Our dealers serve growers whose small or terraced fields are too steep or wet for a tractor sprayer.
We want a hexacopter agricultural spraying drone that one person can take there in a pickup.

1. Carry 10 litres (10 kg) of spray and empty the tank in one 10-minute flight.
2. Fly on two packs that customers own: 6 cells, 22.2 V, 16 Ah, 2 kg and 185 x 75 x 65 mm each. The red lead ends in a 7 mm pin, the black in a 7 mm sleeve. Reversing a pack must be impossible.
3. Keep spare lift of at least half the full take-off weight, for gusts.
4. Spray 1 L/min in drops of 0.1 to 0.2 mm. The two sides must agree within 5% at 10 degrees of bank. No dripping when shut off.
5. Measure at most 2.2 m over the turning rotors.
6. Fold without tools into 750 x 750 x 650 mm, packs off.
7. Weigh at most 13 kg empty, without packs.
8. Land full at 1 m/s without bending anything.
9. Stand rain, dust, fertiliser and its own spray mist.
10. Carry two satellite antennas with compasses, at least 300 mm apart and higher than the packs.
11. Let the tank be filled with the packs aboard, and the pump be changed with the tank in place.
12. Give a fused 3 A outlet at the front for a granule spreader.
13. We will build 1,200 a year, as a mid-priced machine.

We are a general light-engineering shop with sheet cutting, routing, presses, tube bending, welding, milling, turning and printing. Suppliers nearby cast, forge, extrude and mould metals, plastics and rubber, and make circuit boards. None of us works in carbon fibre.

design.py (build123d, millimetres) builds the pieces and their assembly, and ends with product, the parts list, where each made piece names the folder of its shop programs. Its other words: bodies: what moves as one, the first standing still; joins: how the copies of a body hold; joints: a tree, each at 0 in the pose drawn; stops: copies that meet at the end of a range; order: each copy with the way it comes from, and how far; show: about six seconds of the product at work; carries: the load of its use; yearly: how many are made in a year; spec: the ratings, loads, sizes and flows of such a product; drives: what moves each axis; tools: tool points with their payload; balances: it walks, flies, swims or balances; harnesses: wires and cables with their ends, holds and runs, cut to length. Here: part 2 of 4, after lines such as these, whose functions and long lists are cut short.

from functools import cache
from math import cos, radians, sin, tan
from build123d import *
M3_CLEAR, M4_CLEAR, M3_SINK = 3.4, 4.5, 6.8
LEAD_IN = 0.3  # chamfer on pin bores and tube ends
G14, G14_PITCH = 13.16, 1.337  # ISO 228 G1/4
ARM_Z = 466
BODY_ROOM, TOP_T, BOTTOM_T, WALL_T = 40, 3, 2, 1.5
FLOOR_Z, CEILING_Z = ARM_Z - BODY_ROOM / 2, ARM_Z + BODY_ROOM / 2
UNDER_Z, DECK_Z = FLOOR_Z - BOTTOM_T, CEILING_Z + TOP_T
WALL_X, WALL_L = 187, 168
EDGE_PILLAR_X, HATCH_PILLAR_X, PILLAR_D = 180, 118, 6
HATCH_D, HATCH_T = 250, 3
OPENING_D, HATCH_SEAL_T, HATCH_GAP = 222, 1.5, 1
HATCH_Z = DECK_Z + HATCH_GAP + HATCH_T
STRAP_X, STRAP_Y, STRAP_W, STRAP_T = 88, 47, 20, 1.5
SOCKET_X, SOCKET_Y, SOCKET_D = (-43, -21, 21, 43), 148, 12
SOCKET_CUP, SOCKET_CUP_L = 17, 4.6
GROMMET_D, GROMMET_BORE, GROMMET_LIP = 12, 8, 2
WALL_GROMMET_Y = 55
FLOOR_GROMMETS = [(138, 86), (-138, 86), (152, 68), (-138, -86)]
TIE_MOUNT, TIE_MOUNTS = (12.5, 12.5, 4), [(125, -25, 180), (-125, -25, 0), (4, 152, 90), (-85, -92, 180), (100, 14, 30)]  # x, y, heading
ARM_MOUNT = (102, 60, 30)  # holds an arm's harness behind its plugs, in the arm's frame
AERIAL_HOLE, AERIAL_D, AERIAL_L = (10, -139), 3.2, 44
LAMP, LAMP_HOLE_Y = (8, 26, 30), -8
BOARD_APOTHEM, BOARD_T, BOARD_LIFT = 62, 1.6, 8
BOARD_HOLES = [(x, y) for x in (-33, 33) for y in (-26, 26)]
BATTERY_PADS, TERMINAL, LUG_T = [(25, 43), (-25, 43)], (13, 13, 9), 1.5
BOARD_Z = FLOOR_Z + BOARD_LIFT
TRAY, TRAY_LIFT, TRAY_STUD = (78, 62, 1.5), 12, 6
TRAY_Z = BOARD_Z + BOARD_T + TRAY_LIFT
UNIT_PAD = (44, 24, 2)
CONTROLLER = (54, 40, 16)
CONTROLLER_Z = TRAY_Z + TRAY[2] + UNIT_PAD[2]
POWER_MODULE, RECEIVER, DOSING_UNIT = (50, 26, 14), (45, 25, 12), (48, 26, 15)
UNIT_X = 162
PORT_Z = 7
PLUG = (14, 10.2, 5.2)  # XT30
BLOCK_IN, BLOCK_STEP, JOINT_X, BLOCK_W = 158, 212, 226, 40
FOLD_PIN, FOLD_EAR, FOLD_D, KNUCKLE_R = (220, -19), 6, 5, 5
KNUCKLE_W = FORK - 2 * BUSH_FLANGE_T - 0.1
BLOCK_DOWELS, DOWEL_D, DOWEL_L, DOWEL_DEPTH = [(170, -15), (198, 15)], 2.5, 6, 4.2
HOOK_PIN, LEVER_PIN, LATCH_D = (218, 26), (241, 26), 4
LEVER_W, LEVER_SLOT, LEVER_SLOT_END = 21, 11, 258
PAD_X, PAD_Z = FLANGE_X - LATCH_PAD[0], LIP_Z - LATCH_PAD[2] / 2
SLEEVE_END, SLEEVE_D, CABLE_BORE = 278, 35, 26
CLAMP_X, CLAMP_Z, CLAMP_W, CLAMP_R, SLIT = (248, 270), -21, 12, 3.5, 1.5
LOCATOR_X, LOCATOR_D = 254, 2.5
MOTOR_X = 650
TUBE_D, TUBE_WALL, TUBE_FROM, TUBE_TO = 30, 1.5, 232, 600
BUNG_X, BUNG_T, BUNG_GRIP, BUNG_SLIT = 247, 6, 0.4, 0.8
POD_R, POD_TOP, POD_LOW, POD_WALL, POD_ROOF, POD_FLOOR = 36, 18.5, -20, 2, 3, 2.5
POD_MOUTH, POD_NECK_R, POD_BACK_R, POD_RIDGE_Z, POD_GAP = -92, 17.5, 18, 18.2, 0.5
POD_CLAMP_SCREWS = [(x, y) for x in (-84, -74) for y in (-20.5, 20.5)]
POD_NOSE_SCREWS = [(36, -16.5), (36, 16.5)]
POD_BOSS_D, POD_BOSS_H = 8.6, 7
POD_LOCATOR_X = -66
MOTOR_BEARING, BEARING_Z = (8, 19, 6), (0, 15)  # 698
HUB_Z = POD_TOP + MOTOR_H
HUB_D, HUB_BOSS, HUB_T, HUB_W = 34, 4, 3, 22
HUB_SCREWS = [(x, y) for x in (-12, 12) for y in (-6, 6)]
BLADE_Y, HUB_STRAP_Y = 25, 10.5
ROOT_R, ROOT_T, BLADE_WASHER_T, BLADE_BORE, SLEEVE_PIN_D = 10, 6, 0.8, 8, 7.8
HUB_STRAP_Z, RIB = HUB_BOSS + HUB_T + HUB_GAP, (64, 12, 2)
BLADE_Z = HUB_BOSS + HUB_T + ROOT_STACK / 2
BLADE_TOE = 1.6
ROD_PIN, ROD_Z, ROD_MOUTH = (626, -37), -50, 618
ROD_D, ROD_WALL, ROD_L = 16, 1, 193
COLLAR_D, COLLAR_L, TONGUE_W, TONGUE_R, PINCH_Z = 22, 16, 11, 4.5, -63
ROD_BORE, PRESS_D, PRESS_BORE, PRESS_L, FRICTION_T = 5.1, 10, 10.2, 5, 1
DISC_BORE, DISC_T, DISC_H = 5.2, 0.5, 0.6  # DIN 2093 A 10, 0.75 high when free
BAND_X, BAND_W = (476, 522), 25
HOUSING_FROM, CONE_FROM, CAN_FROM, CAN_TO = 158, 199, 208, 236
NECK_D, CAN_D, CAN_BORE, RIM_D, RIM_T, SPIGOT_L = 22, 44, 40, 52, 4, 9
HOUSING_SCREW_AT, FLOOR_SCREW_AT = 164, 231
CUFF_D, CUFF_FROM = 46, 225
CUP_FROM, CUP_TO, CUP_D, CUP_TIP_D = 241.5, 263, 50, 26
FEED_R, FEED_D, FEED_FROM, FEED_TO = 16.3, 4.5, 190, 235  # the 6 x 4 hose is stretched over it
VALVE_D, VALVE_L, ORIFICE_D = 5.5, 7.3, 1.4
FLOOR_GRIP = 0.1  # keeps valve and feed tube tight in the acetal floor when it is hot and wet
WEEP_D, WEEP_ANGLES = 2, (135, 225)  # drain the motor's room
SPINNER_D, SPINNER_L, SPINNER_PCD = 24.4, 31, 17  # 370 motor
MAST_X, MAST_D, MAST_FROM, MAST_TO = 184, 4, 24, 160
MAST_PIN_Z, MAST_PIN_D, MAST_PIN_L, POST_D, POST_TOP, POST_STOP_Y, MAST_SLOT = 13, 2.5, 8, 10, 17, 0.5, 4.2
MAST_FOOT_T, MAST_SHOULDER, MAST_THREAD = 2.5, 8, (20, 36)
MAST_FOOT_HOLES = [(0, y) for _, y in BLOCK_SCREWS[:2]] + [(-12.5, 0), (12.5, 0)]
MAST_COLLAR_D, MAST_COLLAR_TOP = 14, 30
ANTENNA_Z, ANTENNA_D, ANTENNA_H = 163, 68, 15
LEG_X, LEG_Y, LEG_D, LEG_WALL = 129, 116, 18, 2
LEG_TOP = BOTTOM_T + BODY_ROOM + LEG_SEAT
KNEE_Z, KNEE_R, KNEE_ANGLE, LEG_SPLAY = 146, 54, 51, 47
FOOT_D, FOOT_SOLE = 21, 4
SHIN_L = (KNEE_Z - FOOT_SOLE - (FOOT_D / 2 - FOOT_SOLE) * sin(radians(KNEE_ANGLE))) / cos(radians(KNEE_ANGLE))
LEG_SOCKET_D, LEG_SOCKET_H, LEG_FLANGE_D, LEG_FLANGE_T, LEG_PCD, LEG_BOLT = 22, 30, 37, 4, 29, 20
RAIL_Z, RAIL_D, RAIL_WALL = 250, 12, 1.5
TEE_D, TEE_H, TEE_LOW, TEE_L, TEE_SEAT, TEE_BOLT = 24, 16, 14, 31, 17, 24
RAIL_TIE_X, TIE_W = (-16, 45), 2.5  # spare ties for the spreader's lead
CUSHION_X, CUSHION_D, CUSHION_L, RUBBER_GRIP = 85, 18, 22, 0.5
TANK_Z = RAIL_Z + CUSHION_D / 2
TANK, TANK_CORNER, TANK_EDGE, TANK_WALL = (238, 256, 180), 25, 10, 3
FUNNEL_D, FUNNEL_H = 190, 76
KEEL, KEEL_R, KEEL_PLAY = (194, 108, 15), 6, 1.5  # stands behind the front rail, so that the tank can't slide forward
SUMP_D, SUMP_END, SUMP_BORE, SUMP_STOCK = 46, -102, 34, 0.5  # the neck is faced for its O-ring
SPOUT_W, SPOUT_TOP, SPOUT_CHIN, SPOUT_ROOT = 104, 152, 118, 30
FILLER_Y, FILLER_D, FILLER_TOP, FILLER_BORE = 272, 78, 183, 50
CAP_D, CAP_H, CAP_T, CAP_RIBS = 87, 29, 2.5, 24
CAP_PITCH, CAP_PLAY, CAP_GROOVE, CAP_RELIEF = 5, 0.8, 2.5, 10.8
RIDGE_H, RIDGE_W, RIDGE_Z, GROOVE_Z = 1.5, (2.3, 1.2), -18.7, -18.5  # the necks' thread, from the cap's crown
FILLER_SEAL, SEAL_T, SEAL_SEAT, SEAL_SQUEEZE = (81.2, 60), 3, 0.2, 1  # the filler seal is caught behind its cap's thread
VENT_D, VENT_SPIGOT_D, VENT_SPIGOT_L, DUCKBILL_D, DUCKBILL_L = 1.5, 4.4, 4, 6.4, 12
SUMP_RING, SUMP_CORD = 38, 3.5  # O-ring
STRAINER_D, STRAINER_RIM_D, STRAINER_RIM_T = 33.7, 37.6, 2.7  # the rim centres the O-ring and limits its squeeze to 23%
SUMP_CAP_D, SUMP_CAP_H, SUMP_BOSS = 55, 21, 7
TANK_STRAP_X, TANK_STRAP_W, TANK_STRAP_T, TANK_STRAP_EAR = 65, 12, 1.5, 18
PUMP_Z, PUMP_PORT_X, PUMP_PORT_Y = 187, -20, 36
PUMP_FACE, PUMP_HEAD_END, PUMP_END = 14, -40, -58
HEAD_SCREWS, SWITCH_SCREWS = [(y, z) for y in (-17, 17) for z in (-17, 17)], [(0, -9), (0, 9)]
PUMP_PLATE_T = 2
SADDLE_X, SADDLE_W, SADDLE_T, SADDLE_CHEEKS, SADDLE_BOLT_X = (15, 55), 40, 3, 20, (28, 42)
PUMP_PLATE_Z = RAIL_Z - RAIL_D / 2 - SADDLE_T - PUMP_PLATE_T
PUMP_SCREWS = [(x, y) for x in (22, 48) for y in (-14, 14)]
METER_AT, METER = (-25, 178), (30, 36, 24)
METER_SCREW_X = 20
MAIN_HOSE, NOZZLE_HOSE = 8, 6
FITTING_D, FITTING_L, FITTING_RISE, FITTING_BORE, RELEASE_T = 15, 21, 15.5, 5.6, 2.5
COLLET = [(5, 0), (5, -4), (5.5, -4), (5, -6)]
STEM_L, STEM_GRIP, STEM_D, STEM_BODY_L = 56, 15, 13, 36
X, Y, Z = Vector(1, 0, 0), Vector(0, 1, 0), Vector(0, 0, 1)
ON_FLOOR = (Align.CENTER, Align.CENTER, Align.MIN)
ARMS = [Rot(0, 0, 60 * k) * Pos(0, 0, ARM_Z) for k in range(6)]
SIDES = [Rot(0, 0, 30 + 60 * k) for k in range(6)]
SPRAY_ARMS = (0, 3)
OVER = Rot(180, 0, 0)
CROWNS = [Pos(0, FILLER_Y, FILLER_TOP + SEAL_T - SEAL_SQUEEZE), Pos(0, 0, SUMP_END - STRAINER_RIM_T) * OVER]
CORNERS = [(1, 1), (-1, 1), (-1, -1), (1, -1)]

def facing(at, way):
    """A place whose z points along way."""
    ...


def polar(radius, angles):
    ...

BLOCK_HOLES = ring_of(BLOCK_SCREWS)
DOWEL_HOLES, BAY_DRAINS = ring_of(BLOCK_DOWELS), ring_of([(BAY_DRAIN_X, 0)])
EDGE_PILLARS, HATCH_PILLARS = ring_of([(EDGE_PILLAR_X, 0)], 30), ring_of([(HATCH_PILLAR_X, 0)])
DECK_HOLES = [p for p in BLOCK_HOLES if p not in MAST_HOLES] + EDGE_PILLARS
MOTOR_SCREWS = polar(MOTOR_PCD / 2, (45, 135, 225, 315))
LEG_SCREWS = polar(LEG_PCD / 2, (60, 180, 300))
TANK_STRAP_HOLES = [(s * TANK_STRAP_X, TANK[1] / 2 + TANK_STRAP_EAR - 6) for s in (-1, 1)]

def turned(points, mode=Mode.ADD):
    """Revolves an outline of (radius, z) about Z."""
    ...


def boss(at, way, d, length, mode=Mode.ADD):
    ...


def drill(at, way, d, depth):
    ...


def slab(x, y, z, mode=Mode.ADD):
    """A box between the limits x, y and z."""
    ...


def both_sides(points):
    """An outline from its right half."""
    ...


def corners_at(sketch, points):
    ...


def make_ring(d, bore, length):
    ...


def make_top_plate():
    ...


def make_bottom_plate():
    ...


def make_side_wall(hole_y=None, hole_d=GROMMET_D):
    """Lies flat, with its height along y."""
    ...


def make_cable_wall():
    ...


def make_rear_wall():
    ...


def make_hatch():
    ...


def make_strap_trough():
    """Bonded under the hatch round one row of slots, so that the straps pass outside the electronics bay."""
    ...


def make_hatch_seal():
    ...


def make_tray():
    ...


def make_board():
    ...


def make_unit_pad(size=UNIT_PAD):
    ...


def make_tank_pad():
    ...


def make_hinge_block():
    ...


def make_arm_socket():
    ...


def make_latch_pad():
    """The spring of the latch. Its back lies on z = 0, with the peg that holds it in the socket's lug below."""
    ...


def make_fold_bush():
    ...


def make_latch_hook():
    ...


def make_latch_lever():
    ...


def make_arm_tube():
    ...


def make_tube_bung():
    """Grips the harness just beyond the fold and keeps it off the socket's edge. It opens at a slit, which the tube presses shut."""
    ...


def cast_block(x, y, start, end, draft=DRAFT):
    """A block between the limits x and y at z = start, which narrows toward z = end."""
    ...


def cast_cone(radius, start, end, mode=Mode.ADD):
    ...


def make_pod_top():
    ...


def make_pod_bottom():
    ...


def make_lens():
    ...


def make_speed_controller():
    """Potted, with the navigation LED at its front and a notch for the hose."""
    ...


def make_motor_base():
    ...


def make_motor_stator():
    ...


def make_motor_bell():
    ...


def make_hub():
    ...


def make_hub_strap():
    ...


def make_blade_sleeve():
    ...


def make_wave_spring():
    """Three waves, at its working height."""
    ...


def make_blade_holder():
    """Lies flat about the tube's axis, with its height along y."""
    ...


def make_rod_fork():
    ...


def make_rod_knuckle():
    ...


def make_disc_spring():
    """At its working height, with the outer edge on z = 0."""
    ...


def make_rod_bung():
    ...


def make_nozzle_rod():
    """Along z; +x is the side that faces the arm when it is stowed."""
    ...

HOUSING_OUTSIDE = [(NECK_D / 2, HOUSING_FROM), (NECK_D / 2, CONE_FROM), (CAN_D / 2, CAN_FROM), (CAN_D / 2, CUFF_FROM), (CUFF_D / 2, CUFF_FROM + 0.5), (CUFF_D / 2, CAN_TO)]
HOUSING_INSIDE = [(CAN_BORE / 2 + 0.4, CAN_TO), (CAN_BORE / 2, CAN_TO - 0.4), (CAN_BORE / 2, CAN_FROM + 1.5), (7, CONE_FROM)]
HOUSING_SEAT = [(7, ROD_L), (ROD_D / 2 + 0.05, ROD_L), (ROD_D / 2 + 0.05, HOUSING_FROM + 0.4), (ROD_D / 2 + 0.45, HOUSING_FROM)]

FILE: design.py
def make_atomiser_housing():
    with BuildPart() as housing:
        turned(HOUSING_OUTSIDE + HOUSING_INSIDE + HOUSING_SEAT)
        drill((FEED_R, 0, CONE_FROM), Z, FEED_D + 0.1, 15)
        drill((0, -CAN_D, HOUSING_SCREW_AT), Y, 3, 2 * CAN_D)
        drill((0, -CAN_D, FLOOR_SCREW_AT), Y, M3_CLEAR, 2 * CAN_D)
    return housing.part


FLOOR_OUTSIDE = [(CAN_BORE / 2 - 0.55, CAN_TO - SPIGOT_L), (CAN_BORE / 2 - 0.05, CAN_TO - SPIGOT_L + 0.5), (CAN_BORE / 2 - 0.05, CAN_TO), (CUFF_D / 2, CAN_TO), (RIM_D / 2, CAN_TO + 2.5), (RIM_D / 2, CAN_TO + RIM_T)]


def make_atomiser_floor():
    with BuildPart() as floor:
        turned([(0, CAN_TO - SPIGOT_L), *FLOOR_OUTSIDE, (0, CAN_TO + RIM_T)])
        drill((0, 0, CAN_TO), -Z, SPINNER_D + 0.1, SPIGOT_L)
        drill((0, 0, CAN_TO), Z, 7, RIM_T)
        drill((FEED_R, 0, CAN_FROM), Z, FEED_D - FLOOR_GRIP, CAN_D)
        drill((FEED_R, 0, FEED_TO), Z, VALVE_D - FLOOR_GRIP, CAN_D)
        for x, y in polar(FEED_R, WEEP_ANGLES):
            drill((x, y, CAN_FROM), Z, WEEP_D, CAN_D)
        for s in (-1, 1):
            drill((0, 0, FLOOR_SCREW_AT), Y * s, 3, CAN_D)
            with Locations((0, s * SPINNER_PCD / 2, CAN_TO + RIM_T)):
                CounterSinkHole(M3_CLEAR / 2, M3_SINK / 2, RIM_T, 90)
    return floor.part


CUP_OUTSIDE = [(CUP_D / 2, CUP_FROM), (CUP_D / 2, CUP_FROM + 4), (CUP_TIP_D / 2, CUP_TO)]
CUP_INSIDE = [(CUP_TIP_D / 2 - 1, CUP_TO - 4), (CUP_D / 2 - 2, CUP_FROM + 3), (CUP_D / 2 - 1, CUP_FROM)]


def make_atomiser_cup():
    with BuildPart() as cup:
        turned([*CUP_OUTSIDE, (2, CUP_TO), (2, CUP_INSIDE[0][1]), *CUP_INSIDE])
    return cup.part


def make_feed_tube():
    return make_ring(FEED_D, FEED_D - 1, FEED_TO - FEED_FROM)


def make_atomiser_motor():
    with BuildPart() as motor:
        boss((0, 0, CAN_TO), -Z, SPINNER_D, SPINNER_L)
        boss((0, 0, CAN_TO), Z, 6.9, 2)
        drill((0, 0, CAN_TO - 4), -Z, 16, SPINNER_L - 8)
        drill((0, 0, CAN_TO + 2), -Z, 4.1, 8)
        for s in (-1, 1):
            drill((0, s * SPINNER_PCD / 2, CAN_TO), -Z, 3, 3)
    return motor.part


def make_atomiser_rotor():
    """Armature and shaft, with the spacer sleeve against which the cup is screwed."""
    with BuildPart() as rotor:
        boss((0, 0, CAN_TO - 4.1), -Z, 15.4, SPINNER_L - 8.2)
        boss((0, 0, CAN_TO - 5), Z, 4, CUP_TO + 4 - CAN_TO + 5)
        boss((0, 0, CUP_FROM), Z, 7, CUP_INSIDE[0][1] - CUP_FROM)
    return rotor.part


def make_rod_band():
    with BuildPart() as band:
        with BuildSketch(Plane.YZ):
            for grow, mode in ((STRAP_T, Mode.ADD), (0, Mode.SUBTRACT)):
                slope = (TUBE_D - ROD_D) / 2 / ROD_Z
                wheels = [(ROD_D / 2 + grow, ROD_Z), (TUBE_D / 2 + grow, 0)]
                Polygon(*both_sides([(r * (1 - slope**2) ** 0.5, z + r * slope) for r, z in wheels]), align=None, mode=mode)
                for r, z in wheels:
                    with Locations((0, z)):
                        Circle(r, mode=mode)
        extrude(amount=BAND_W / 2, both=True)
    return band.part


# Mast
def mast_base_section():
    with BuildSketch() as section:
        SlotOverall(34, 8)
        SlotOverall(38, 8, rotation=90)
        fillet([v for v in section.vertices() if Vector(v).length < 8], 5)
    return section.sketch


def make_mast_base():
    with BuildPart() as base:
        extrude(mast_base_section(), MAST_FOOT_T)
        boss((0, 0, 0), Z, MAST_COLLAR_D, MAST_SHOULDER)
        boss((0, 0, 0), Z, POST_D, MAST_THREAD[0])
        slab((-POST_D, POST_D), (-POST_D, POST_STOP_Y), (POST_TOP, MAST_THREAD[0]), Mode.SUBTRACT)  # what is left stops the upright mast
        slab((-MAST_SLOT / 2, MAST_SLOT / 2), (-POST_D, POST_D), (MAST_PIN_Z - 4.1, MAST_THREAD[0]), Mode.SUBTRACT)
        drill((-POST_D, 0, MAST_PIN_Z), X, MAST_PIN_D, 2 * POST_D)
        with Locations(MAST_FOOT_HOLES):
            Hole(M3_CLEAR / 2)
    return base.part


MAST_FOOT_OUTSIDE = [(1.8, MAST_PIN_Z - 3.5), (3.9, MAST_PIN_Z - 1), (3.9, MAST_THREAD[0]), (POST_D / 2, MAST_THREAD[0] + 1)]


def make_mast_foot():
    low, high = MAST_THREAD
    with BuildPart() as foot:
        turned([(0, MAST_PIN_Z - 3.5), *MAST_FOOT_OUTSIDE, (POST_D / 2, high), (0, high)])
        for s in (-1, 1):
            slab((s * (MAST_SLOT / 2 - 0.1), s * POST_D), (-POST_D, POST_D), (0, low), Mode.SUBTRACT)
        drill((-POST_D, 0, MAST_PIN_Z), X, MAST_PIN_D + 0.1, 2 * POST_D)
        drill((0, 0, MAST_FROM), Z, MAST_D + 0.1, high)
    return foot.part


MAST_COLLAR_OUTSIDE = [(MAST_COLLAR_D / 2, MAST_SHOULDER), (MAST_COLLAR_D / 2, MAST_COLLAR_TOP - 5), (MAST_COLLAR_D / 2 - 1, MAST_COLLAR_TOP)]


def make_mast_collar():
    with BuildPart() as collar:
        turned([*MAST_COLLAR_OUTSIDE, (POST_D / 2, MAST_COLLAR_TOP), (POST_D / 2, MAST_SHOULDER)])
        drill((0, 0, 0), Z, POST_D + 0.2, MAST_THREAD[0])
    return collar.part


def make_mast():
    with BuildPart() as mast:
        boss((0, 0, MAST_FROM), Z, MAST_D, MAST_TO - MAST_FROM)
    return mast.part


SEAT_OUTSIDE = [(3.5, MAST_TO - 12), (4, MAST_TO - 11.5), (4, MAST_TO - 2), (7, ANTENNA_Z - 2), (14, ANTENNA_Z - 2), (14, ANTENNA_Z)]


def make_antenna_seat():
    with BuildPart() as seat:
        turned([(0, SEAT_OUTSIDE[0][1]), *SEAT_OUTSIDE, (0, ANTENNA_Z)])
        drill((0, 0, MAST_TO), -Z, MAST_D + 0.1, 20)
    return seat.part


def make_antenna():
    r = ANTENNA_D / 2
    with BuildPart() as antenna:
        turned([(0, 0), (r - 4, 0), (r, 4), (r, 9), (r - 8, ANTENNA_H - 1.5), (r - 9, ANTENNA_H - 1.5), (r - 9.5, ANTENNA_H - 0.5), (0, ANTENNA_H)])
        fillet(antenna.edges().filter_by(GeomType.CIRCLE).group_by(SortBy.RADIUS)[-1], 3)
    return antenna.part


# Landing gear
def leg_holes(hand):
    """Depth under the bottom plate and direction of the socket's bolt and of the tee's screw."""
    return [(LEG_BOLT, Y), (UNDER_Z - RAIL_Z, X.rotate(Axis.Z, -hand * LEG_SPLAY))]


FOOT_AT = Vector(SHIN_L * sin(radians(KNEE_ANGLE)), 0, KNEE_Z - UNDER_Z - SHIN_L * cos(radians(KNEE_ANGLE)))


def leg(hand):
    """The bottom plate's underside is z = 0; it splays toward +x."""
    with BuildPart() as part:
        with BuildLine():
            FilletPolyline((0, 0, LEG_TOP), (0, 0, KNEE_Z - UNDER_Z), FOOT_AT, radius=KNEE_R)
        with BuildSketch():
            Circle(LEG_D / 2)
            Circle(LEG_D / 2 - LEG_WALL, mode=Mode.SUBTRACT)
        sweep()
        chamfer([f.outer_wire().edge() for f in part.faces().filter_by(GeomType.PLANE)], LEAD_IN)
        for depth, way in leg_holes(hand):
            drill(-Z * depth - way * LEG_D, way, M3_CLEAR, 2 * LEG_D)
    return part.part


def make_leg_right():
    return leg(1)


def make_leg_left():
    return leg(-1)


LEG_SOCKET_OUTSIDE = [(LEG_SOCKET_D / 2, -LEG_SOCKET_H), (LEG_SOCKET_D / 2, -LEG_FLANGE_T), (LEG_FLANGE_D / 2, -LEG_FLANGE_T), (LEG_FLANGE_D / 2, 0)]
LEG_SOCKET_INSIDE = [(LEG_D / 2 + 0.05, 0), (LEG_D / 2 + 0.05, 0.5 - LEG_SOCKET_H), (LEG_D / 2 + 0.55, -LEG_SOCKET_H)]


def make_leg_socket():
    with BuildPart() as socket:
        turned(LEG_SOCKET_OUTSIDE + LEG_SOCKET_INSIDE)
        with Locations(LEG_SCREWS):
            Hole(1.5)
        drill((0, -LEG_D, -LEG_BOLT), Y, M3_CLEAR, 2 * LEG_D)
    return socket.part


def rail_tee_section():
    with BuildSketch() as section:
        Circle(TEE_D / 2)
        Rectangle(TEE_L, TEE_H, align=(Align.MAX, Align.CENTER))
        fillet([v for v in section.vertices() if v.X < 0], 1)
        Circle(LEG_D / 2 + 0.1, mode=Mode.SUBTRACT)
    return section.sketch


def make_rail_tee():
    with BuildPart() as tee:
        extrude(Pos(0, 0, -TEE_LOW) * rail_tee_section(), TEE_LOW + TEE_H / 2)
        drill((-TEE_SEAT, 0, 0), -X, RAIL_D + 0.1, TEE_L)
        drill((0, 0, 0), -X, 3, TEE_L)
        drill((0, 0, 0), X, M3_CLEAR, TEE_D)
        drill((-TEE_BOLT, -TEE_H, 0), Y, M3_CLEAR, 2 * TEE_H)
    return tee.part


def make_front_rail():
    with BuildPart() as rail:
        with BuildSketch(Plane.YZ):
            Circle(RAIL_D / 2)
            Circle(RAIL_D / 2 - RAIL_WALL, mode=Mode.SUBTRACT)
        extrude(amount=LEG_X - TEE_SEAT - 0.5, both=True)
        for s in (-1, 1):
            drill((s * (LEG_X - TEE_BOLT), -RAIL_D, 0), Y, M3_CLEAR, 2 * RAIL_D)
    return rail.part


def make_rail():
    """The rear rail also takes the tank's straps and the pump's saddle."""
    with BuildPart() as rail:
        add(make_front_rail())
        for s in (-1, 1):
            drill((s * TANK_STRAP_X, 0, 0), -Z, 2.3, RAIL_D)
        for x in SADDLE_BOLT_X:
            drill((x, -RAIL_D, 0), Y, M3_CLEAR, 2 * RAIL_D)
    return rail.part


def make_foot():
    with BuildPart() as foot:
        boss((0, 0, -FOOT_SOLE), Z, FOOT_D, 16)
        fillet(foot.edges().sort_by(Axis.Z)[0], FOOT_SOLE)
        drill((0, 0, 0), Z, LEG_D - RUBBER_GRIP, 16)
    return foot.part


def make_tank_strap():
    """From the bottom plate down the tank's rear wall and under the rail."""
    t = TANK_STRAP_T
    y, low, high = TANK[1] / 2 + t / 2, RAIL_Z - RAIL_D / 2 - t / 2, UNDER_Z - t / 2
    with BuildPart() as strap:
        with BuildLine(Plane.YZ):
            FilletPolyline((LEG_Y - 6, low), (y, low), (y, high), (TANK[1] / 2 + TANK_STRAP_EAR, high), radius=1.5 * t)
        with BuildSketch(Plane.XZ.offset(6 - LEG_Y)):
            with Locations((0, low)):
                Rectangle(TANK_STRAP_W, t)
        sweep()
        drill((0, LEG_Y, RAIL_Z), -Z, M3_CLEAR, RAIL_D)
        drill((0, TANK_STRAP_HOLES[0][1], UNDER_Z), -Z, M3_CLEAR, t)
    return strap.part


# Tank
def tank_spout(inset):
    reach = FILLER_Y + SPOUT_W / 2
    with BuildPart() as spout:
        with BuildSketch():
            with Locations((0, FILLER_Y / 2)):
                SlotCenterToCenter(FILLER_Y, SPOUT_W - 2 * inset, rotation=90)
        extrude(amount=SPOUT_TOP - inset)
        slab((-SPOUT_W, SPOUT_W), (-SPOUT_W, TANK[1] / 2 - 30), (0, SPOUT_TOP), Mode.SUBTRACT)
        split(bisect_by=Plane((0, reach, SPOUT_CHIN), z_dir=(0, SPOUT_ROOT - SPOUT_CHIN, reach - TANK[1] / 2)).offset(inset))
        fillet([e for e in spout.edges() if e.center().Y > TANK[1] / 2 and e.bounding_box().size.Y > 1], TANK_EDGE - 2 - inset)
    return spout.part


def tank_keel(inset):
    length, width, depth = KEEL
    with BuildPart() as keel:
        with Locations((0, KEEL_PLAY + (CUSHION_D + width) / 2 - LEG_Y, 0)):
            Box(length - 2 * inset, width - 2 * inset, 2 * (depth - inset))
        fillet(keel.edges(), KEEL_R - inset)
    return keel.part


@cache
def tank_body(inset=0):
    """The closed moulding's outside, or with an inset the room within."""
    with BuildPart() as body:
        with BuildSketch(Plane.XY.offset(inset)):
            RectangleRounded(TANK[0] - 2 * inset, TANK[1] - 2 * inset, TANK_CORNER - inset)
        extrude(amount=TANK[2] - 2 * inset)
        fillet(body.edges().filter_by(Plane.XY), TANK_EDGE - inset)
        add([tank_spout(inset), tank_keel(inset)])
        boss((0, FILLER_Y, SPOUT_TOP - inset), Z, FILLER_D - 2 * inset, FILLER_TOP - SPOUT_TOP)
        roots = [w for f in body.faces().filter_by(GeomType.PLANE) for w in f.inner_wires()]
        fillet([e for w in roots for e in w.edges()], 3 + inset)
        mouth, sump = FUNNEL_D / 2 - inset / 3, SUMP_D / 2 - inset
        turned([(0, inset), (mouth, inset), (sump, inset / 3 - FUNNEL_H), (sump, SUMP_END - SUMP_STOCK + inset), (0, SUMP_END - SUMP_STOCK + inset)])
    return body.part


def half_turns(section, count):
    """A section of (radius, z) swept up a right-handed helix, half a turn at a time."""
    with BuildPart() as half:
        with BuildSketch(Plane.XZ):
            Polygon(*section, align=None)
        with BuildLine():
            Helix(CAP_PITCH, CAP_PITCH / 2, section[0][0], (0, 0, section[0][1]))
        sweep(is_frenet=True)
    return [Pos(0, 0, n * CAP_PITCH / 2) * Rot(0, 0, 180 * n) * half.part for n in range(count)]


@cache
def tank_moulding():
    with BuildPart() as tank:
        add(tank_body())
        for crown, r in zip(CROWNS, (FILLER_D / 2, SUMP_D / 2)):
            flank = [(r - 0.1, RIDGE_W[0] / 2), (r + RIDGE_H, RIDGE_W[1] / 2)]
            for ridge in half_turns([*((x, RIDGE_Z - w) for x, w in flank), *((x, RIDGE_Z + w) for x, w in reversed(flank))], 3):
                add(crown * ridge)
    return tank.part


def make_tank():
    with BuildPart() as tank:
        add(tank_moulding())
        add(tank_body(TANK_WALL), mode=Mode.SUBTRACT)
        drill((0, FILLER_Y, FILLER_TOP), -Z, FILLER_BORE, 2 * TANK_WALL)
        drill((0, 0, SUMP_END), Z, SUMP_BORE, 2 * TANK_WALL)
        drill((0, 0, SUMP_END), -Z, SUMP_CAP_D, 2 * SUMP_STOCK)
    return tank.part


def cap_thread(neck):
    """Bores the cap being built, and cuts its relief and its square thread."""
    r, z = (neck + CAP_PLAY) / 2, GROOVE_Z - 2 * CAP_PITCH
    drill((0, 0, -SEAL_SEAT), -Z, 2 * r, CAP_H)
    for groove in half_turns([(x, z + s * CAP_GROOVE / 2) for x, s in ((r - 0.5, -1), (r + RIDGE_H - 0.03, -1), (r + RIDGE_H - 0.03, 1), (r - 0.5, 1))], 8):
        add(groove, mode=Mode.SUBTRACT)
    drill((0, 0, -SEAL_SEAT), -Z, 2 * (r + RIDGE_H), CAP_RELIEF)


def cap_core(neck, height):
    """The room in a cap as moulded, before its thread is cut."""
    r = (neck + CAP_PLAY) / 2 - 0.2
    with BuildPart() as core:
        turned([(0, 0), (r - 0.3, 0), (r, CAP_T - height), (0, CAP_T - height)])
    return core.part


def screw_cap(d, neck, height):
    """The inside of its crown lies on z = 0, the skirt hangs below."""
    with BuildPart() as cap:
        turned([(0, CAP_T - height), (d / 2, CAP_T - height), (d / 2 - 0.8, CAP_T), (0, CAP_T)])
        fillet(cap.edges().filter_by(GeomType.CIRCLE).sort_by(Axis.Z)[-1], 2.5)
        add(cap_core(neck, height), mode=Mode.SUBTRACT)
    return cap.part


def vent_spigot():
    turned([(0, 0), (VENT_SPIGOT_D / 2 + 0.05, 0), (VENT_SPIGOT_D / 2, -VENT_SPIGOT_L), (0, -VENT_SPIGOT_L)])
    drill((0, 0, CAP_T), -Z, VENT_D, CAP_H)


def filler_cap_moulding():
    with BuildPart() as cap:
        add(screw_cap(CAP_D, FILLER_D, CAP_H))
        for count, proud, half in ((2, 2, 1.6), (CAP_RIBS, 0.4, 0.9)):  # two wings and the grip ribs
            with PolarLocations(0, count):
                add(cast_block((CAP_D / 2 - 2, CAP_D / 2 + proud), (-half, half), CAP_T - CAP_H, -3, 1))
        vent_spigot()
    return cap.part


def make_filler_cap():
    with BuildPart() as cap:
        add(filler_cap_moulding())
        cap_thread(FILLER_D)
        vent_spigot()
    return cap.part


def sump_cap_moulding():
    with BuildPart() as cap:
        add(screw_cap(SUMP_CAP_D, SUMP_D, SUMP_CAP_H))
        cast_cone(9.5, CAP_T, CAP_T + SUMP_BOSS)
        cast_cone(5.8, CAP_T + SUMP_BOSS, 0, Mode.SUBTRACT)
    return cap.part


def make_sump_cap():
    with BuildPart() as cap:
        add(sump_cap_moulding())
        cap_thread(SUMP_D)
        Hole(G14 / 2)
    return cap.part


def make_filler_seal():
    return make_ring(*FILLER_SEAL, SEAL_T)


def make_vent_valve():
    """A duckbill: its lips let air in, and the liquid presses them shut."""
    with BuildPart() as valve:
        boss((0, 0, 0), -Z, DUCKBILL_D, DUCKBILL_L)
        with BuildSketch(Plane.XZ):
            Polygon(*both_sides([(0.5, -DUCKBILL_L), (DUCKBILL_D, 0)]), align=None)
        extrude(amount=DUCKBILL_D, both=True, mode=Mode.INTERSECT)
        drill((0, 0, 0), -Z, VENT_SPIGOT_D - 0.3, VENT_SPIGOT_L + 2)
    return valve.part


def make_sump_seal():
    with BuildPart() as ring:
        Torus((SUMP_RING + SUMP_CORD) / 2, SUMP_CORD / 2)
    return ring.part


def make_strainer():
    """A slotted thimble in the outlet; the sump cap holds its rim against the neck."""
    with BuildPart() as strainer:
        r, rim = STRAINER_D / 2, STRAINER_RIM_D / 2
        turned([(r - 1.2, -STRAINER_RIM_T), (rim, -STRAINER_RIM_T), (rim, 0), (r, 0), (r, 5), (r - 3, 30), (0, 30), (0, 29), (r - 4, 29), (r - 1.2, 5)])
        with Locations((0, 0, 16)), PolarLocations(r - 2, 16):
            Box(8, 1, 22, mode=Mode.SUBTRACT)
    return strainer.part


# Pump, flow meter and fittings
def make_pump_plate():
    (mx, my), behind = METER_AT, LEG_Y + 14
    with BuildPart() as plate:
        with BuildSketch() as outline:
            Polygon((SADDLE_X[0] - 2, LEG_Y - 21), (SADDLE_X[1] + 2, LEG_Y - 21), (SADDLE_X[1] + 2, LEG_Y + 24), (mx + 30, my + 12), (mx - 26, my + 12), (mx - 26, my - 20), (SADDLE_X[0] - 2, behind), align=None)
            fillet(outline.vertices(), 4)
            with Locations([(x, LEG_Y + y) for x, y in PUMP_SCREWS]):
                Circle(M4_CLEAR / 2, mode=Mode.SUBTRACT)
            with Locations((mx - METER_SCREW_X, my), (mx + METER_SCREW_X, my)):
                Circle(M3_CLEAR / 2, mode=Mode.SUBTRACT)
        extrude(amount=PUMP_PLATE_T)
    return plate.part


def saddle_section():
    """A channel that takes the rail from below: two screws from behind free the whole pump set."""
    r = RAIL_D / 2
    with BuildSketch() as section:
        Polygon(*both_sides([(SADDLE_W / 2, -r - SADDLE_T), (SADDLE_W / 2, -r), (SADDLE_CHEEKS / 2, -r), (SADDLE_CHEEKS / 2, r - 1), (r + 0.1, r - 1), (r + 0.1, -r)]), align=None)
        fillet(section.vertices().group_by(Axis.Y)[-1], 1)
    return section.sketch


def make_saddle():
    with BuildPart() as saddle:
        extrude(Plane.YZ.offset(SADDLE_X[0]) * saddle_section(), SADDLE_X[1] - SADDLE_X[0])
        with Locations(PUMP_SCREWS):
            Hole(M4_CLEAR / 2)
        for x in SADDLE_BOLT_X:
            drill((x, 0, 0), Y, M3_CLEAR, SADDLE_CHEEKS)
            drill((x, 0, 0), -Y, 3, SADDLE_CHEEKS)
    return saddle.part


def make_pump_motor():
    foot = PUMP_PLATE_Z - PUMP_Z
    with BuildPart() as motor:
        with BuildSketch(Plane.YZ.offset(PUMP_FACE)):
            RectangleRounded(50, 50, 15)
        extrude(amount=88)
        chamfer(motor.faces().sort_by(Axis.X)[-1].edges(), 5)
        slab((14, 56), (-21, 21), (foot - 8, foot))
        slab((14, 90), (-21, 21), (foot - 12, foot - 7))
        for x in (14, 78):
            slab((x, x + 12), (-10, 10), (20, foot - 10))
        for x, y in PUMP_SCREWS:
            drill((x, y, foot), -Z, 4, 9)
        for y, z in HEAD_SCREWS:
            drill((PUMP_FACE, y, z), X, 4, 9)
        drill((20, 0, 0), X, 30, 60)
        drill((14, 0, 0), X, 8.1, 72)
    return motor.part


def make_pump_rotor():
    with BuildPart() as rotor:
        boss((20.1, 0, 0), X, 29, 59.8)
        boss((10, 0, 0), X, 8, 75)
        boss((3, 0, 1.5), X, 22, 7)  # eccentric with its bearing
    return rotor.part


def make_pump_head():
    with BuildPart() as head:
        with BuildSketch(Plane.YZ.offset(PUMP_FACE)):
            RectangleRounded(50, 50, 8)
            with Locations(HEAD_SCREWS):
                Circle(M4_CLEAR / 2, mode=Mode.SUBTRACT)
        extrude(amount=PUMP_HEAD_END - PUMP_FACE)
        for y, z in SWITCH_SCREWS:
            drill((PUMP_HEAD_END, y, z), X, 3, 9)
        boss((PUMP_PORT_X, -PUMP_PORT_Y, 0), Y, 23, 2 * PUMP_PORT_Y)
        drill((14, 0, 0), -X, 30, 13)
        drill((PUMP_PORT_X - 8, 0, 0), X, 34, 16)  # valve chamber
        for s in (-1, 1):
            drill((PUMP_PORT_X, s * PUMP_PORT_Y, 0), -Y * s, G14, 9)
            drill((PUMP_PORT_X, 0, 0), Y * s, 8, PUMP_PORT_Y)
    return head.part


def make_pressure_switch():
    with BuildPart() as switch:
        with BuildSketch(Plane.YZ.offset(PUMP_HEAD_END)):
            RectangleRounded(29, 38, 9)
            with Locations(SWITCH_SCREWS):
                Circle(M3_CLEAR / 2, mode=Mode.SUBTRACT)
        extrude(amount=PUMP_END - PUMP_HEAD_END)
        boss((PUMP_END, 0, 0), -X, 6, 3)
    return switch.part


def make_flow_meter():
    width, length, height = METER
    with BuildPart() as meter:
        Box(width, length, height, align=ON_FLOOR)
        fillet(meter.edges().filter_by(Axis.Z), 5)
        with BuildSketch():
            SlotCenterToCenter(2 * METER_SCREW_X, 10)
        extrude(amount=5)
        with GridLocations(2 * METER_SCREW_X, 0, 2, 1):
            Hole(1.5)
        drill((0, -length, height / 2), Y, 6, 2 * length)
        for s in (-1, 1):
            drill((0, s * length / 2, height / 2), -Y * s, G14, 9)
    return meter.part


def fitting_stud():
    """G1/4 thread below z = 0 and the hexagon above."""
    with BuildPart() as stud:
        with BuildSketch():
            RegularPolygon(8, 6, major_radius=False)
        extrude(amount=5.5)
        boss((0, 0, 0), -Z, G14, 7)
    return stud.part


def collet_seat(at, way):
    with BuildPart(mode=Mode.PRIVATE) as seat:
        turned([(0, 0), *COLLET, (0, COLLET[-1][1])])
    add(facing(Vector(at) + way * FITTING_L, way) * seat.part, mode=Mode.SUBTRACT)


def make_straight_fitting():
    with BuildPart() as fitting:
        add(fitting_stud())
        boss((0, 0, 0), Z, FITTING_D, FITTING_L)
        collet_seat((0, 0, 0), Z)
        Hole(FITTING_BORE / 2)
    return fitting.part


def make_stem():
    with BuildPart() as stem:
        add(fitting_stud())
        turned([(0, 0), (STEM_D / 2, 0), (STEM_D / 2, STEM_BODY_L - 6), (MAIN_HOSE / 2, STEM_BODY_L), (MAIN_HOSE / 2, STEM_L), (0, STEM_L)])
        Hole(FITTING_BORE / 2)
    return stem.part


def make_elbow_fitting(ways=(X,)):
    with BuildPart() as fitting:
        add(fitting_stud())
        boss((0, 0, 0), Z, FITTING_D + 0.6, FITTING_RISE + FITTING_D / 2 + 1)
        fillet(fitting.edges().sort_by(Axis.Z)[-1], 4)
        for way in ways:
            boss((0, 0, FITTING_RISE), way, FITTING_D, FITTING_L)
            collet_seat((0, 0, FITTING_RISE), way)
        for way in (*ways, -Z):
            drill((0, 0, FITTING_RISE), way, FITTING_BORE, 2 * FITTING_L)
    return fitting.part


def make_tee_fitting():
    return make_elbow_fitting((X, -X))


def make_union_elbow():
    with BuildPart() as union:
        boss((0, 0, -FITTING_D / 2 - 1), Z, FITTING_D + 0.6, FITTING_L + FITTING_D / 2 + 1)
        fillet(union.edges().sort_by(Axis.Z)[0], 4)
        boss((0, 0, 0), Y, FITTING_D, FITTING_L)
        drill((0, 0, 0), Y, FITTING_BORE, FITTING_L)
        drill((0, 0, -4), Z, FITTING_BORE + 0.4, 2 * FITTING_L)
        drill((0, 0, FITTING_L), -Z, MAIN_HOSE, STEM_GRIP)
        for way in (Y, Z):
            collet_seat((0, 0, 0), way)
    return union.part


def make_release_collar(hose=MAIN_HOSE):
    """The collet, whose barb keeps it in the fitting."""
    bore = hose / 2 - 0.03
    with BuildPart() as collar:
        turned([(bore, RELEASE_T), (FITTING_D / 2, RELEASE_T), (FITTING_D / 2, 0), *COLLET, (bore, COLLET[-1][1])])
    return collar.part


# Bought electrics and straps
def make_unit(size, ports):
    """A cased unit; ports are (x, y, way out, pins) of its JST GH sockets."""
    with BuildPart() as unit:
        Box(*size, align=ON_FLOOR)
        fillet(unit.edges().filter_by(Axis.Z), 3)
        chamfer(unit.faces().sort_by(Axis.Z)[-1].edges(), 1)
        for x, y, way, pins in ports:
            with Locations(Plane((x, y, PORT_Z), x_dir=Z, z_dir=way)):
                Box(4.6, 1.25 * pins + 1.7, 6.4, mode=Mode.SUBTRACT)
    return unit.part


CONTROLLER_PORTS = {"board": (-27, 0, -X, 10), "lamp": (0, 20, Y, 4), "antenna 1": (27, -10, X, 6), "antenna 2": (-18, -20, -Y, 6), "receiver": (-4, -20, -Y, 4), "power": (10, -20, -Y, 5)}
POWER_PORT, DOSING_PORT = (-10, 13, Y, 5), (-10, 13, Y, 6)


def make_status_lamp():
    with BuildPart() as lamp:
        Box(*LAMP, align=(Align.MIN, Align.CENTER, Align.CENTER))
        fillet(lamp.edges().filter_by(Axis.X), 2)
        boss((LAMP[0], 0, 0), X, 7, 1)
    return lamp.part


def make_aerial():
    with BuildPart() as aerial:
        boss((0, 0, 0), -Z, AERIAL_D, AERIAL_L)
        fillet(aerial.edges().sort_by(Axis.Z)[0], 1)
    return aerial.part


def make_power_socket():
    with BuildPart() as socket:
        boss((0, 0, 0), Z, SOCKET_D + 2, 13)
        boss((0, 0, 0), -Z, SOCKET_D, 11)
        Hole(4)
        drill((0, 0, 13), -Z, 11, 5)
    return socket.part


def make_power_contact():
    """7 mm bullet socket with a solder cup on its side."""
    with BuildPart() as contact:
        boss((0, 0, 11), -Z, 8, 11 + SOCKET_CUP + 4)
        drill((0, 0, 11), -Z, 7, 16)
        boss((0, 0, -SOCKET_CUP), -Y, 7, SOCKET_CUP_L)
    return contact.part


def make_pin_contact():
    """7 mm bullet pin: the minus poles are male, so that a pack can't be plugged in reversed."""
    with BuildPart() as contact:
        boss((0, 0, -3), -Z, 8, SOCKET_CUP + 1)
        boss((0, 0, -3), Z, 7, 14)
        fillet(contact.edges().sort_by(Axis.Z)[-1], 1.5)
        boss((0, 0, -SOCKET_CUP), -Y, 7, SOCKET_CUP_L)
    return contact.part

def make_power_terminal():
    with BuildPart() as terminal:
        Box(*TERMINAL, align=ON_FLOOR)
        Hole(2.5)
    return terminal.part


def make_battery_strap():
    t, under = STRAP_T, -HATCH_T - STRAP_T
    loop = [(0.2, under, 2), (STRAP_X + t / 2, under, 2), (STRAP_X + t / 2, 15, 2), (114, 15, 12), (114, 43, 14), (62, 38, 60), (22, 42, 22), (0.2, 22, 12)]
    with BuildPart() as strap:
        with BuildSketch(Plane.XZ) as outline:
            Polygon(*[p[:2] for p in loop], align=None)
            for x, z, radius in loop:
                fillet(corners_at(outline, [(x, z)]), radius)
            offset(amount=-t, mode=Mode.SUBTRACT)
        extrude(amount=STRAP_W / 2, both=True)
    return strap.part


def make_buckle():
    with BuildPart() as buckle:
        Box(6, STRAP_W + 6, 12, align=ON_FLOOR)
        fillet(buckle.edges().filter_by(Axis.X), 2)
        Box(STRAP_T, STRAP_W, 30, mode=Mode.SUBTRACT)
        slab((-3, 3), (-STRAP_W / 2, STRAP_W / 2), (3, 9), Mode.SUBTRACT)
    return buckle.part


def make_grommet(panel):
    with BuildPart() as grommet:
        boss((0, 0, 0), Z, GROMMET_D, panel)
        for z in (-GROMMET_LIP, panel):
            boss((0, 0, z), Z, GROMMET_D + 2 * GROMMET_LIP, GROMMET_LIP)
        Hole(GROMMET_BORE / 2)
    return grommet.part


def make_tie_mount():
    with BuildPart() as mount:
        Box(*TIE_MOUNT[:2], 1, align=ON_FLOOR)
        Box(9, 4, TIE_MOUNT[2], align=ON_FLOOR)
        slab((-2.5, 2.5), (-3, 3), (1, TIE_MOUNT[2] - 1), Mode.SUBTRACT)
    return mount.part


def make_spreader_plug():
    with BuildPart() as plug:
        Box(*PLUG)
        chamfer(plug.edges().filter_by(Axis.X).group_by(Axis.Y)[0], 1.5)
        for y in (-2.5, 2.5):
            drill((7, y, 0), -X, 2, 6)
    return plug.part


def make_plug_tie():
    with BuildPart() as tie:
        with BuildSketch(Plane.YZ):
            for grow, mode in ((1, Mode.ADD), (0, Mode.SUBTRACT)):
                Circle(RAIL_D / 2 + grow, mode=mode)
                Rectangle(RAIL_D / 2 + PLUG[2] + grow, PLUG[1] + 2 * grow, align=(Align.MAX, Align.CENTER), mode=mode)
        extrude(amount=TIE_W / 2, both=True)
    return tie.part


# Standard fasteners
def key_socket(top, across, depth):
    with BuildSketch(Plane.XY.offset(top)) as hexagon:
        RegularPolygon(across / 2, 6, major_radius=False)
    extrude(hexagon.sketch, -depth, mode=Mode.SUBTRACT)


def shank(d, length):
    return [(0, -length), (d / 2 - 0.35, -length), (d / 2, 0.35 - length)]


@cache
def make_cap_screw(d, length):
    head, key = {3: (5.5, 2.5), 4: (7, 3)}[d]
    with BuildPart() as screw:
        turned([*shank(d, length), (d / 2, 0), (head / 2, 0), (head / 2, d - 0.3), (head / 2 - 0.3, d), (0, d)])
        key_socket(d, key, 0.55 * d)
    return screw.part


@cache
def make_button_screw(d, length):
    head, high, key = {2.5: (4.7, 1.4, 1.5), 3: (5.7, 1.65, 2), 4: (7.6, 2.2, 2.5), 5: (9.5, 2.75, 3)}[d]
    with BuildPart() as screw:
        turned([*shank(d, length), (d / 2, 0), (head / 2, 0), (head / 2, high), (0, high)])
        fillet(screw.edges().filter_by(GeomType.CIRCLE).sort_by(Axis.Z)[-1], high - 0.2)
        key_socket(high, key, 0.6 * high)
    return screw.part


@cache
def make_sunk_screw(length):
    with BuildPart() as screw:
        turned([*shank(3, length), (1.5, -1.86), (3.36, 0), (0, 0)])
        key_socket(0, 2, 1.3)
    return screw.part


@cache
def make_shoulder_screw(d, length, thread):
    with BuildPart() as screw:
        turned([*shank(d - 1, length + thread), (d / 2 - 0.5, -length), (d / 2 - 0.02, -length), (d / 2 - 0.02, 0), (d - 0.5, 0), (d - 0.5, d - 1), (0, d - 1)])
        key_socket(d - 1, d / 2, 1.5)
    return screw.part


@cache
def make_tapping_screw():
    with BuildPart() as screw:
        turned([(0, -6.5), (0.3, -6.5), (1.45, -4.2), (1.45, 0), (2.75, 0), (2.75, 1.4), (1.4, 2.4), (0, 2.4)])
        with Locations((0, 0, 2.4)), PolarLocations(0, 2, angular_range=180):
            Box(3, 0.7, 2.6, mode=Mode.SUBTRACT)
    return screw.part


@cache
def make_nut(d, across, high, crown=0.0, dome=False):
    with BuildPart() as nut:
        with BuildSketch():
            RegularPolygon(across / 2, 6, major_radius=False)
        extrude(amount=high)
        if crown:
            boss((0, 0, high), Z, across - 0.4, crown)
            fillet(nut.edges().sort_by(Axis.Z)[-1], 3 if dome else 0.5)
        drill((0, 0, 0), Z, d, high + (1.6 if dome else crown))
    return nut.part


def make_dowel():
    with BuildPart() as dowel:
        boss((0, 0, 0), Z, DOWEL_D, DOWEL_L)
        chamfer(dowel.edges().filter_by(GeomType.CIRCLE), 0.2)
    return dowel.part


def make_tray_spacer():
    with BuildPart() as spacer:
        add(make_nut(3, 5.5, TRAY_LIFT))
        boss((0, 0, -TRAY_STUD), Z, 3, TRAY_LIFT)
    return spacer.part


# Where the pieces stand
PODS = [arm * Pos(MOTOR_X, 0, 0) for arm in ARMS]
MOTORS = [pod * Pos(0, 0, POD_TOP) for pod in PODS]
HUBS = [pod * Pos(0, 0, HUB_Z) for pod in PODS]
BLADES = [Pos(0, s * BLADE_Y, BLADE_Z) * Rot(0, 0, 180 + s * BLADE_TOE) for s in (-1, 1)]
SIDE_ARMS = [ARMS[k] for k in SPRAY_ARMS]
ROD_PIVOTS = [arm * facing((ROD_PIN[0], 0, ROD_PIN[1]), -Y) for arm in SIDE_ARMS]
DISC_AT = TONGUE_W / 2 + PRESS_L + DISC_H
RODS = [arm * Location(Plane((ROD_MOUTH, 0, ROD_Z), x_dir=Z, z_dir=-X)) for arm in SIDE_ARMS]
MASTS = [Pos(s * MAST_X, 0, DECK_Z) for s in (1, -1)]
WALLS = [side * Location(Plane((WALL_X, 0, ARM_Z), x_dir=Y, z_dir=X)) for side in SIDES]
CABLE_WALLS = [WALLS[5], WALLS[3] * Rot(0, 180, 0)]
SOCKETS = [Pos(x, SOCKET_Y, DECK_Z) for x in SOCKET_X]
STRAPS = [Pos(0, y, HATCH_Z) * Rot(0, 0, turn) for y in (-STRAP_Y, STRAP_Y) for turn in (0, 180)]
UNITS = [SIDES[k] * Pos(UNIT_X, y, FLOOR_Z + UNIT_PAD[2]) * Rot(0, 0, 90) for k, y in ((4, 30), (4, -30), (5, 12))]  # power module, receiver, dosing unit
MOUNTS = [Pos(x, y, FLOOR_Z) * Rot(0, 0, heading) for x, y, heading in TIE_MOUNTS]
MOUNTS += [arm * Pos(*ARM_MOUNT[:2], FLOOR_Z - ARM_Z) * Rot(0, 0, ARM_MOUNT[2]) for arm in ARMS]
TERMINALS = [Pos(x, y, BOARD_Z + BOARD_T) for x, y in BATTERY_PADS]
AT_CONTROLLER, AT_AERIAL = Pos(0, 0, CONTROLLER_Z), Pos(*AERIAL_HOLE, FLOOR_Z + 6)
TEES = [Pos(sx * LEG_X, sy * LEG_Y, RAIL_Z) * Rot(0, 0, 90 - 90 * sx) for sx, sy in CORNERS]
AT_FOOT = Pos(FOOT_AT) * Rot(0, -KNEE_ANGLE, 0)
AT_CAP, AT_SUMP = (Pos(0, 0, TANK_Z) * crown for crown in CROWNS)
AT_STEM = AT_SUMP * Pos(0, 0, CAP_T + SUMP_BOSS)
AT_UNION = Pos(0, 0, AT_STEM.position.Z - STEM_L + STEM_GRIP - FITTING_L)
AT_PUMP = Pos(0, LEG_Y, PUMP_Z)
AT_METER = Pos(*METER_AT, PUMP_PLATE_Z + PUMP_PLATE_T)
AT_INLET = AT_PUMP * Location(Plane((PUMP_PORT_X, -PUMP_PORT_Y, 0), x_dir=-Z, z_dir=-Y))
AT_TEE = AT_METER * Location(Plane((0, -METER[1] / 2, METER[2] / 2), x_dir=X, z_dir=-Y))
STRAIGHTS = [AT_PUMP * facing((PUMP_PORT_X, PUMP_PORT_Y, 0), Y), AT_METER * facing((0, METER[1] / 2, METER[2] / 2), Y)]
MAIN_MOUTHS = [AT_UNION * facing((0, FITTING_L, 0), Y), AT_INLET * facing((FITTING_L, 0, FITTING_RISE), X), *(place * Pos(0, 0, FITTING_L) for place in STRAIGHTS)]
TEE_MOUTHS = [AT_TEE * facing((s * FITTING_L, 0, FITTING_RISE), X * s) for s in (1, -1)]
AT_PLUG = Pos(-35, -LEG_Y - RAIL_D / 2 - PLUG[2] / 2, RAIL_Z) * Rot(90, 180, 0)

if __name__ == "__main__":
    block, socket, hook, lever, tube = make_hinge_block(), make_arm_socket(), make_latch_hook(), make_latch_lever(), make_arm_tube()
    pod_top, pod_bottom, lens, esc = make_pod_top(), make_pod_bottom(), make_lens(), make_speed_controller()
    motor_base, stator, bell, bearing = make_motor_base(), make_motor_stator(), make_motor_bell(), make_ring(MOTOR_BEARING[1], MOTOR_BEARING[0], MOTOR_BEARING[2])
    hub, hub_strap, sleeve, holder = make_hub(), make_hub_strap(), make_blade_sleeve(), make_blade_holder()
    blade_washer, blade_spring = make_ring(18, BLADE_BORE, BLADE_WASHER_T), make_wave_spring()
    fold_bush, latch_pad, dowel, tube_bung, rod_bung = make_fold_bush(), make_latch_pad(), make_dowel(), make_tube_bung(), make_rod_bung()
    friction_washer, rod_sleeve, disc_spring = make_ring(PRESS_D, 5.3, FRICTION_T), make_ring(PRESS_D, 5.3, PRESS_L), make_disc_spring()
    trough, terminal, pin_contact, drip_valve = make_strap_trough(), make_power_terminal(), make_pin_contact(), make_ring(VALVE_D, ORIFICE_D, VALVE_L)
    fork, knuckle, rod, band = make_rod_fork(), make_rod_knuckle(), make_nozzle_rod(), make_rod_band()
    housing, floor, cup, feed, spinner, armature = make_atomiser_housing(), make_atomiser_floor(), make_atomiser_cup(), make_feed_tube(), make_atomiser_motor(), make_atomiser_rotor()
    mast_base, mast_foot, mast_collar, mast, seat, antenna = make_mast_base(), make_mast_foot(), make_mast_collar(), make_mast(), make_antenna_seat(), make_antenna()
    wall, cable_wall, pad, tank_pad = make_side_wall(), make_cable_wall(), make_unit_pad(), make_tank_pad()
    pillar, board_spacer, tray_spacer = make_ring(PILLAR_D, 3, BODY_ROOM), make_ring(PILLAR_D, 3, BOARD_LIFT), make_tray_spacer()
    power_socket, contact, strap, buckle = make_power_socket(), make_power_contact(), make_battery_strap(), make_buckle()
    floor_grommet, wall_grommet, mast_pin = make_grommet(BOTTOM_T), make_grommet(WALL_T), make_ring(MAST_PIN_D, 1.5, MAST_PIN_L)
    leg_right, leg_left, leg_socket, tee, foot = make_leg_right(), make_leg_left(), make_leg_socket(), make_rail_tee(), make_foot()
    cushion, tank_strap = make_ring(CUSHION_D, RAIL_D - RUBBER_GRIP, CUSHION_L), make_tank_strap()
    straight, collar, small_collar = make_straight_fitting(), make_release_collar(), make_release_collar(NOZZLE_HOSE)
    lock_nut, tie_mount, hatch_washer = make_nut(3, 5.5, 2.4, 1.6), make_tie_mount(), make_ring(PILLAR_D, 3.2, HATCH_GAP)

    assembly = Compound(children=[
        Pos(0, 0, UNDER_Z) * make_bottom_plate(),  # Bottom plate-1
        Pos(0, 0, CEILING_Z) * make_top_plate(),  # Top plate-1
        *[WALLS[k] * wall for k in (0, 2, 4)],  # Side wall
        *[at * cable_wall for at in CABLE_WALLS],  # Cable wall
        WALLS[1] * make_rear_wall(),  # Rear wall-1
        Pos(0, 0, DECK_Z) * make_hatch_seal(),  # Hatch seal-1
        *[Pos(p + Z * DECK_Z) * hatch_washer for p in HATCH_PILLARS],  # Hatch washer
        Pos(0, 0, HATCH_Z - HATCH_T) * make_hatch(),  # Hatch-1
        *[Pos(0, y, HATCH_Z - HATCH_T) * trough for y in (-STRAP_Y, STRAP_Y)],  # Strap trough
        *[Pos(p + Z * FLOOR_Z) * pillar for p in EDGE_PILLARS + HATCH_PILLARS],  # Pillar
        *[Pos(p + Z * UNDER_Z) * OVER * make_button_screw(3, 8) for p in BLOCK_HOLES + EDGE_PILLARS + HATCH_PILLARS],  # Bottom screw
        *[Pos(p + Z * (DECK_Z - 0.04)) * make_sunk_screw(10) for p in DECK_HOLES],  # Deck screw
        *[Pos(p + Z * (HATCH_Z - 0.04)) * make_sunk_screw(14) for p in HATCH_PILLARS],  # Hatch screw
        *[at * strap for at in STRAPS],  # Battery strap
        *[at * Pos(STRAP_X, 0, 0) * buckle for at in STRAPS],  # Buckle
        *[at * power_socket for at in SOCKETS[0::2]],  # Black socket
        *[at * power_socket for at in SOCKETS[1::2]],  # Red socket
        *[at * pin_contact for at in SOCKETS[0::2]],  # Pin contact
        *[at * contact for at in SOCKETS[1::2]],  # Socket contact
        *[at * Pos(0, 0, -TOP_T) * OVER * make_nut(SOCKET_D, 15, 3) for at in SOCKETS],  # Socket nut
        *[Pos(x, y, UNDER_Z) * floor_grommet for x, y in FLOOR_GROMMETS],  # Floor grommet
        *[at * Pos(WALL_GROMMET_Y, 0, -WALL_T / 2) * wall_grommet for at in CABLE_WALLS],  # Wall grommet
        *[at * tie_mount for at in MOUNTS],  # Tie mount
        *[Pos(x, y, FLOOR_Z) * board_spacer for x, y in BOARD_HOLES],  # Board spacer
        *[Pos(x, y, UNDER_Z) * OVER * make_button_screw(3, 5) for x, y in BOARD_HOLES],  # Spacer screw
        Pos(0, 0, BOARD_Z) * make_board(),  # Distribution board-1
        *[at * terminal for at in TERMINALS],  # Power terminal
        *[at * Pos(0, 0, TERMINAL[2] + LUG_T) * make_button_screw(5, 8) for at in TERMINALS],  # Terminal screw
        *[Pos(x, y, BOARD_Z + BOARD_T) * tray_spacer for x, y in BOARD_HOLES],  # Tray spacer
        Pos(0, 0, TRAY_Z) * make_tray(),  # Tray-1
        *[Pos(x, y, TRAY_Z + TRAY[2]) * make_button_screw(3, 6) for x, y in BOARD_HOLES],  # Tray screw
        *[at * Pos(0, 0, -UNIT_PAD[2]) * pad for at in (AT_CONTROLLER, *UNITS)],  # Unit pad
        AT_CONTROLLER * make_unit(CONTROLLER, CONTROLLER_PORTS.values()),  # Flight controller-1
        UNITS[0] * make_unit(POWER_MODULE, [POWER_PORT]),  # Power module-1
        UNITS[1] * make_unit(RECEIVER, []),  # Receiver-1
        AT_AERIAL * make_aerial(),  # Aerial-1
        UNITS[2] * make_unit(DOSING_UNIT, [DOSING_PORT]),  # Dosing unit-1
        SIDES[1] * Pos(WALL_X + WALL_T / 2, 0, ARM_Z) * make_status_lamp(),  # Status lamp-1
        *[arm * block for arm in ARMS],  # Hinge block
        *[Pos(p + Z * (FLOOR_Z + DOWEL_DEPTH - DOWEL_L)) * dowel for p in DOWEL_HOLES],  # Block dowel
        *[arm * socket for arm in ARMS],  # Arm socket
        *[arm * facing((FOLD_PIN[0], s * KNUCKLE_W / 2, FOLD_PIN[1]), Y * s) * fold_bush for arm in ARMS for s in (-1, 1)],  # Fold bush
        *[arm * Location(Plane((PAD_X, 0, PAD_Z), x_dir=Y, z_dir=X)) * latch_pad for arm in ARMS],  # Latch pad
        *[arm * facing((FOLD_PIN[0], BLOCK_W / 2, FOLD_PIN[1]), Y) * make_shoulder_screw(FOLD_D, BLOCK_W, 8) for arm in ARMS],  # Fold pin
        *[arm * facing((FOLD_PIN[0], -BLOCK_W / 2, FOLD_PIN[1]), -Y) * make_nut(4, 7, 3.2, 1.8) for arm in ARMS],  # Fold nut
        *[arm * hook for arm in ARMS],  # Latch hook
        *[arm * facing((HOOK_PIN[0], BLOCK_W / 2, HOOK_PIN[1]), Y) * make_shoulder_screw(LATCH_D, BLOCK_W, 7) for arm in ARMS],  # Hook pin
        *[arm * facing((HOOK_PIN[0], -BLOCK_W / 2, HOOK_PIN[1]), -Y) * lock_nut for arm in ARMS],  # Hook nut
        *[arm * lever for arm in ARMS],  # Latch lever
        *[arm * facing((LEVER_PIN[0], LEVER_W / 2, LEVER_PIN[1]), Y) * make_shoulder_screw(LATCH_D, (LEVER_W + LEVER_SLOT) / 2, 7) for arm in ARMS],  # Lever pin
        *[arm * tube for arm in ARMS],  # Arm tube
        *[arm * Location(Plane.YZ.offset(BUNG_X)) * tube_bung for arm in ARMS],  # Tube bung
        *[arm * facing((x, CLAMP_W / 2, CLAMP_Z), Y) * make_cap_screw(3, 12) for arm in ARMS for x in CLAMP_X],  # Sleeve screw
        *[arm * facing((LOCATOR_X, s * SLEEVE_D / 2, 0), Y * s) * make_button_screw(LOCATOR_D, 4) for arm in ARMS for s in (-1, 1)],  # Tube screw
        *[pod * pod_top for pod in PODS],  # Pod top
        *[pod * pod_bottom for pod in PODS],  # Pod bottom
        *[pod * lens for pod in PODS],  # Lens
        *[pod * Pos(0, 0, POD_LOW + POD_FLOOR) * esc for pod in PODS],  # Speed controller
        *[pod * Pos(x, y, POD_BOSS_H) * make_cap_screw(3, 14) for pod in PODS for x, y in POD_CLAMP_SCREWS],  # Pod clamp screw
        *[pod * Pos(x, y, -4) * OVER * make_cap_screw(3, 8) for pod in PODS for x, y in POD_NOSE_SCREWS],  # Pod nose screw
        *[pod * Pos(POD_LOCATOR_X, 0, POD_RIDGE_Z) * make_button_screw(3, 5) for pod in PODS],  # Pod locating screw
        *[at * motor_base for at in MOTORS],  # Motor base
        *[at * stator for at in MOTORS],  # Motor stator
        *[at * Pos(0, 0, z) * bearing for at in MOTORS for z in BEARING_Z],  # Motor bearing
        *[at * bell for at in MOTORS],  # Motor bell
        *[at * Pos(x, y, -POD_ROOF) * OVER * make_cap_screw(3, 8) for at in MOTORS for x, y in MOTOR_SCREWS],  # Motor screw
        *[at * hub for at in HUBS],  # Hub
        *[at * Pos(0, 0, HUB_STRAP_Z) * hub_strap for at in HUBS],  # Hub strap
        *[at * Pos(x, y, HUB_BOSS + HUB_T) * make_cap_screw(3, 12) for at in HUBS for x, y in HUB_SCREWS],  # Hub screw
        *[at * Pos(0, y, HUB_STRAP_Z + HUB_T + RIB[2]) * make_button_screw(3, 12) for at in HUBS for y in (-HUB_STRAP_Y, HUB_STRAP_Y)],  # Hub strap screw
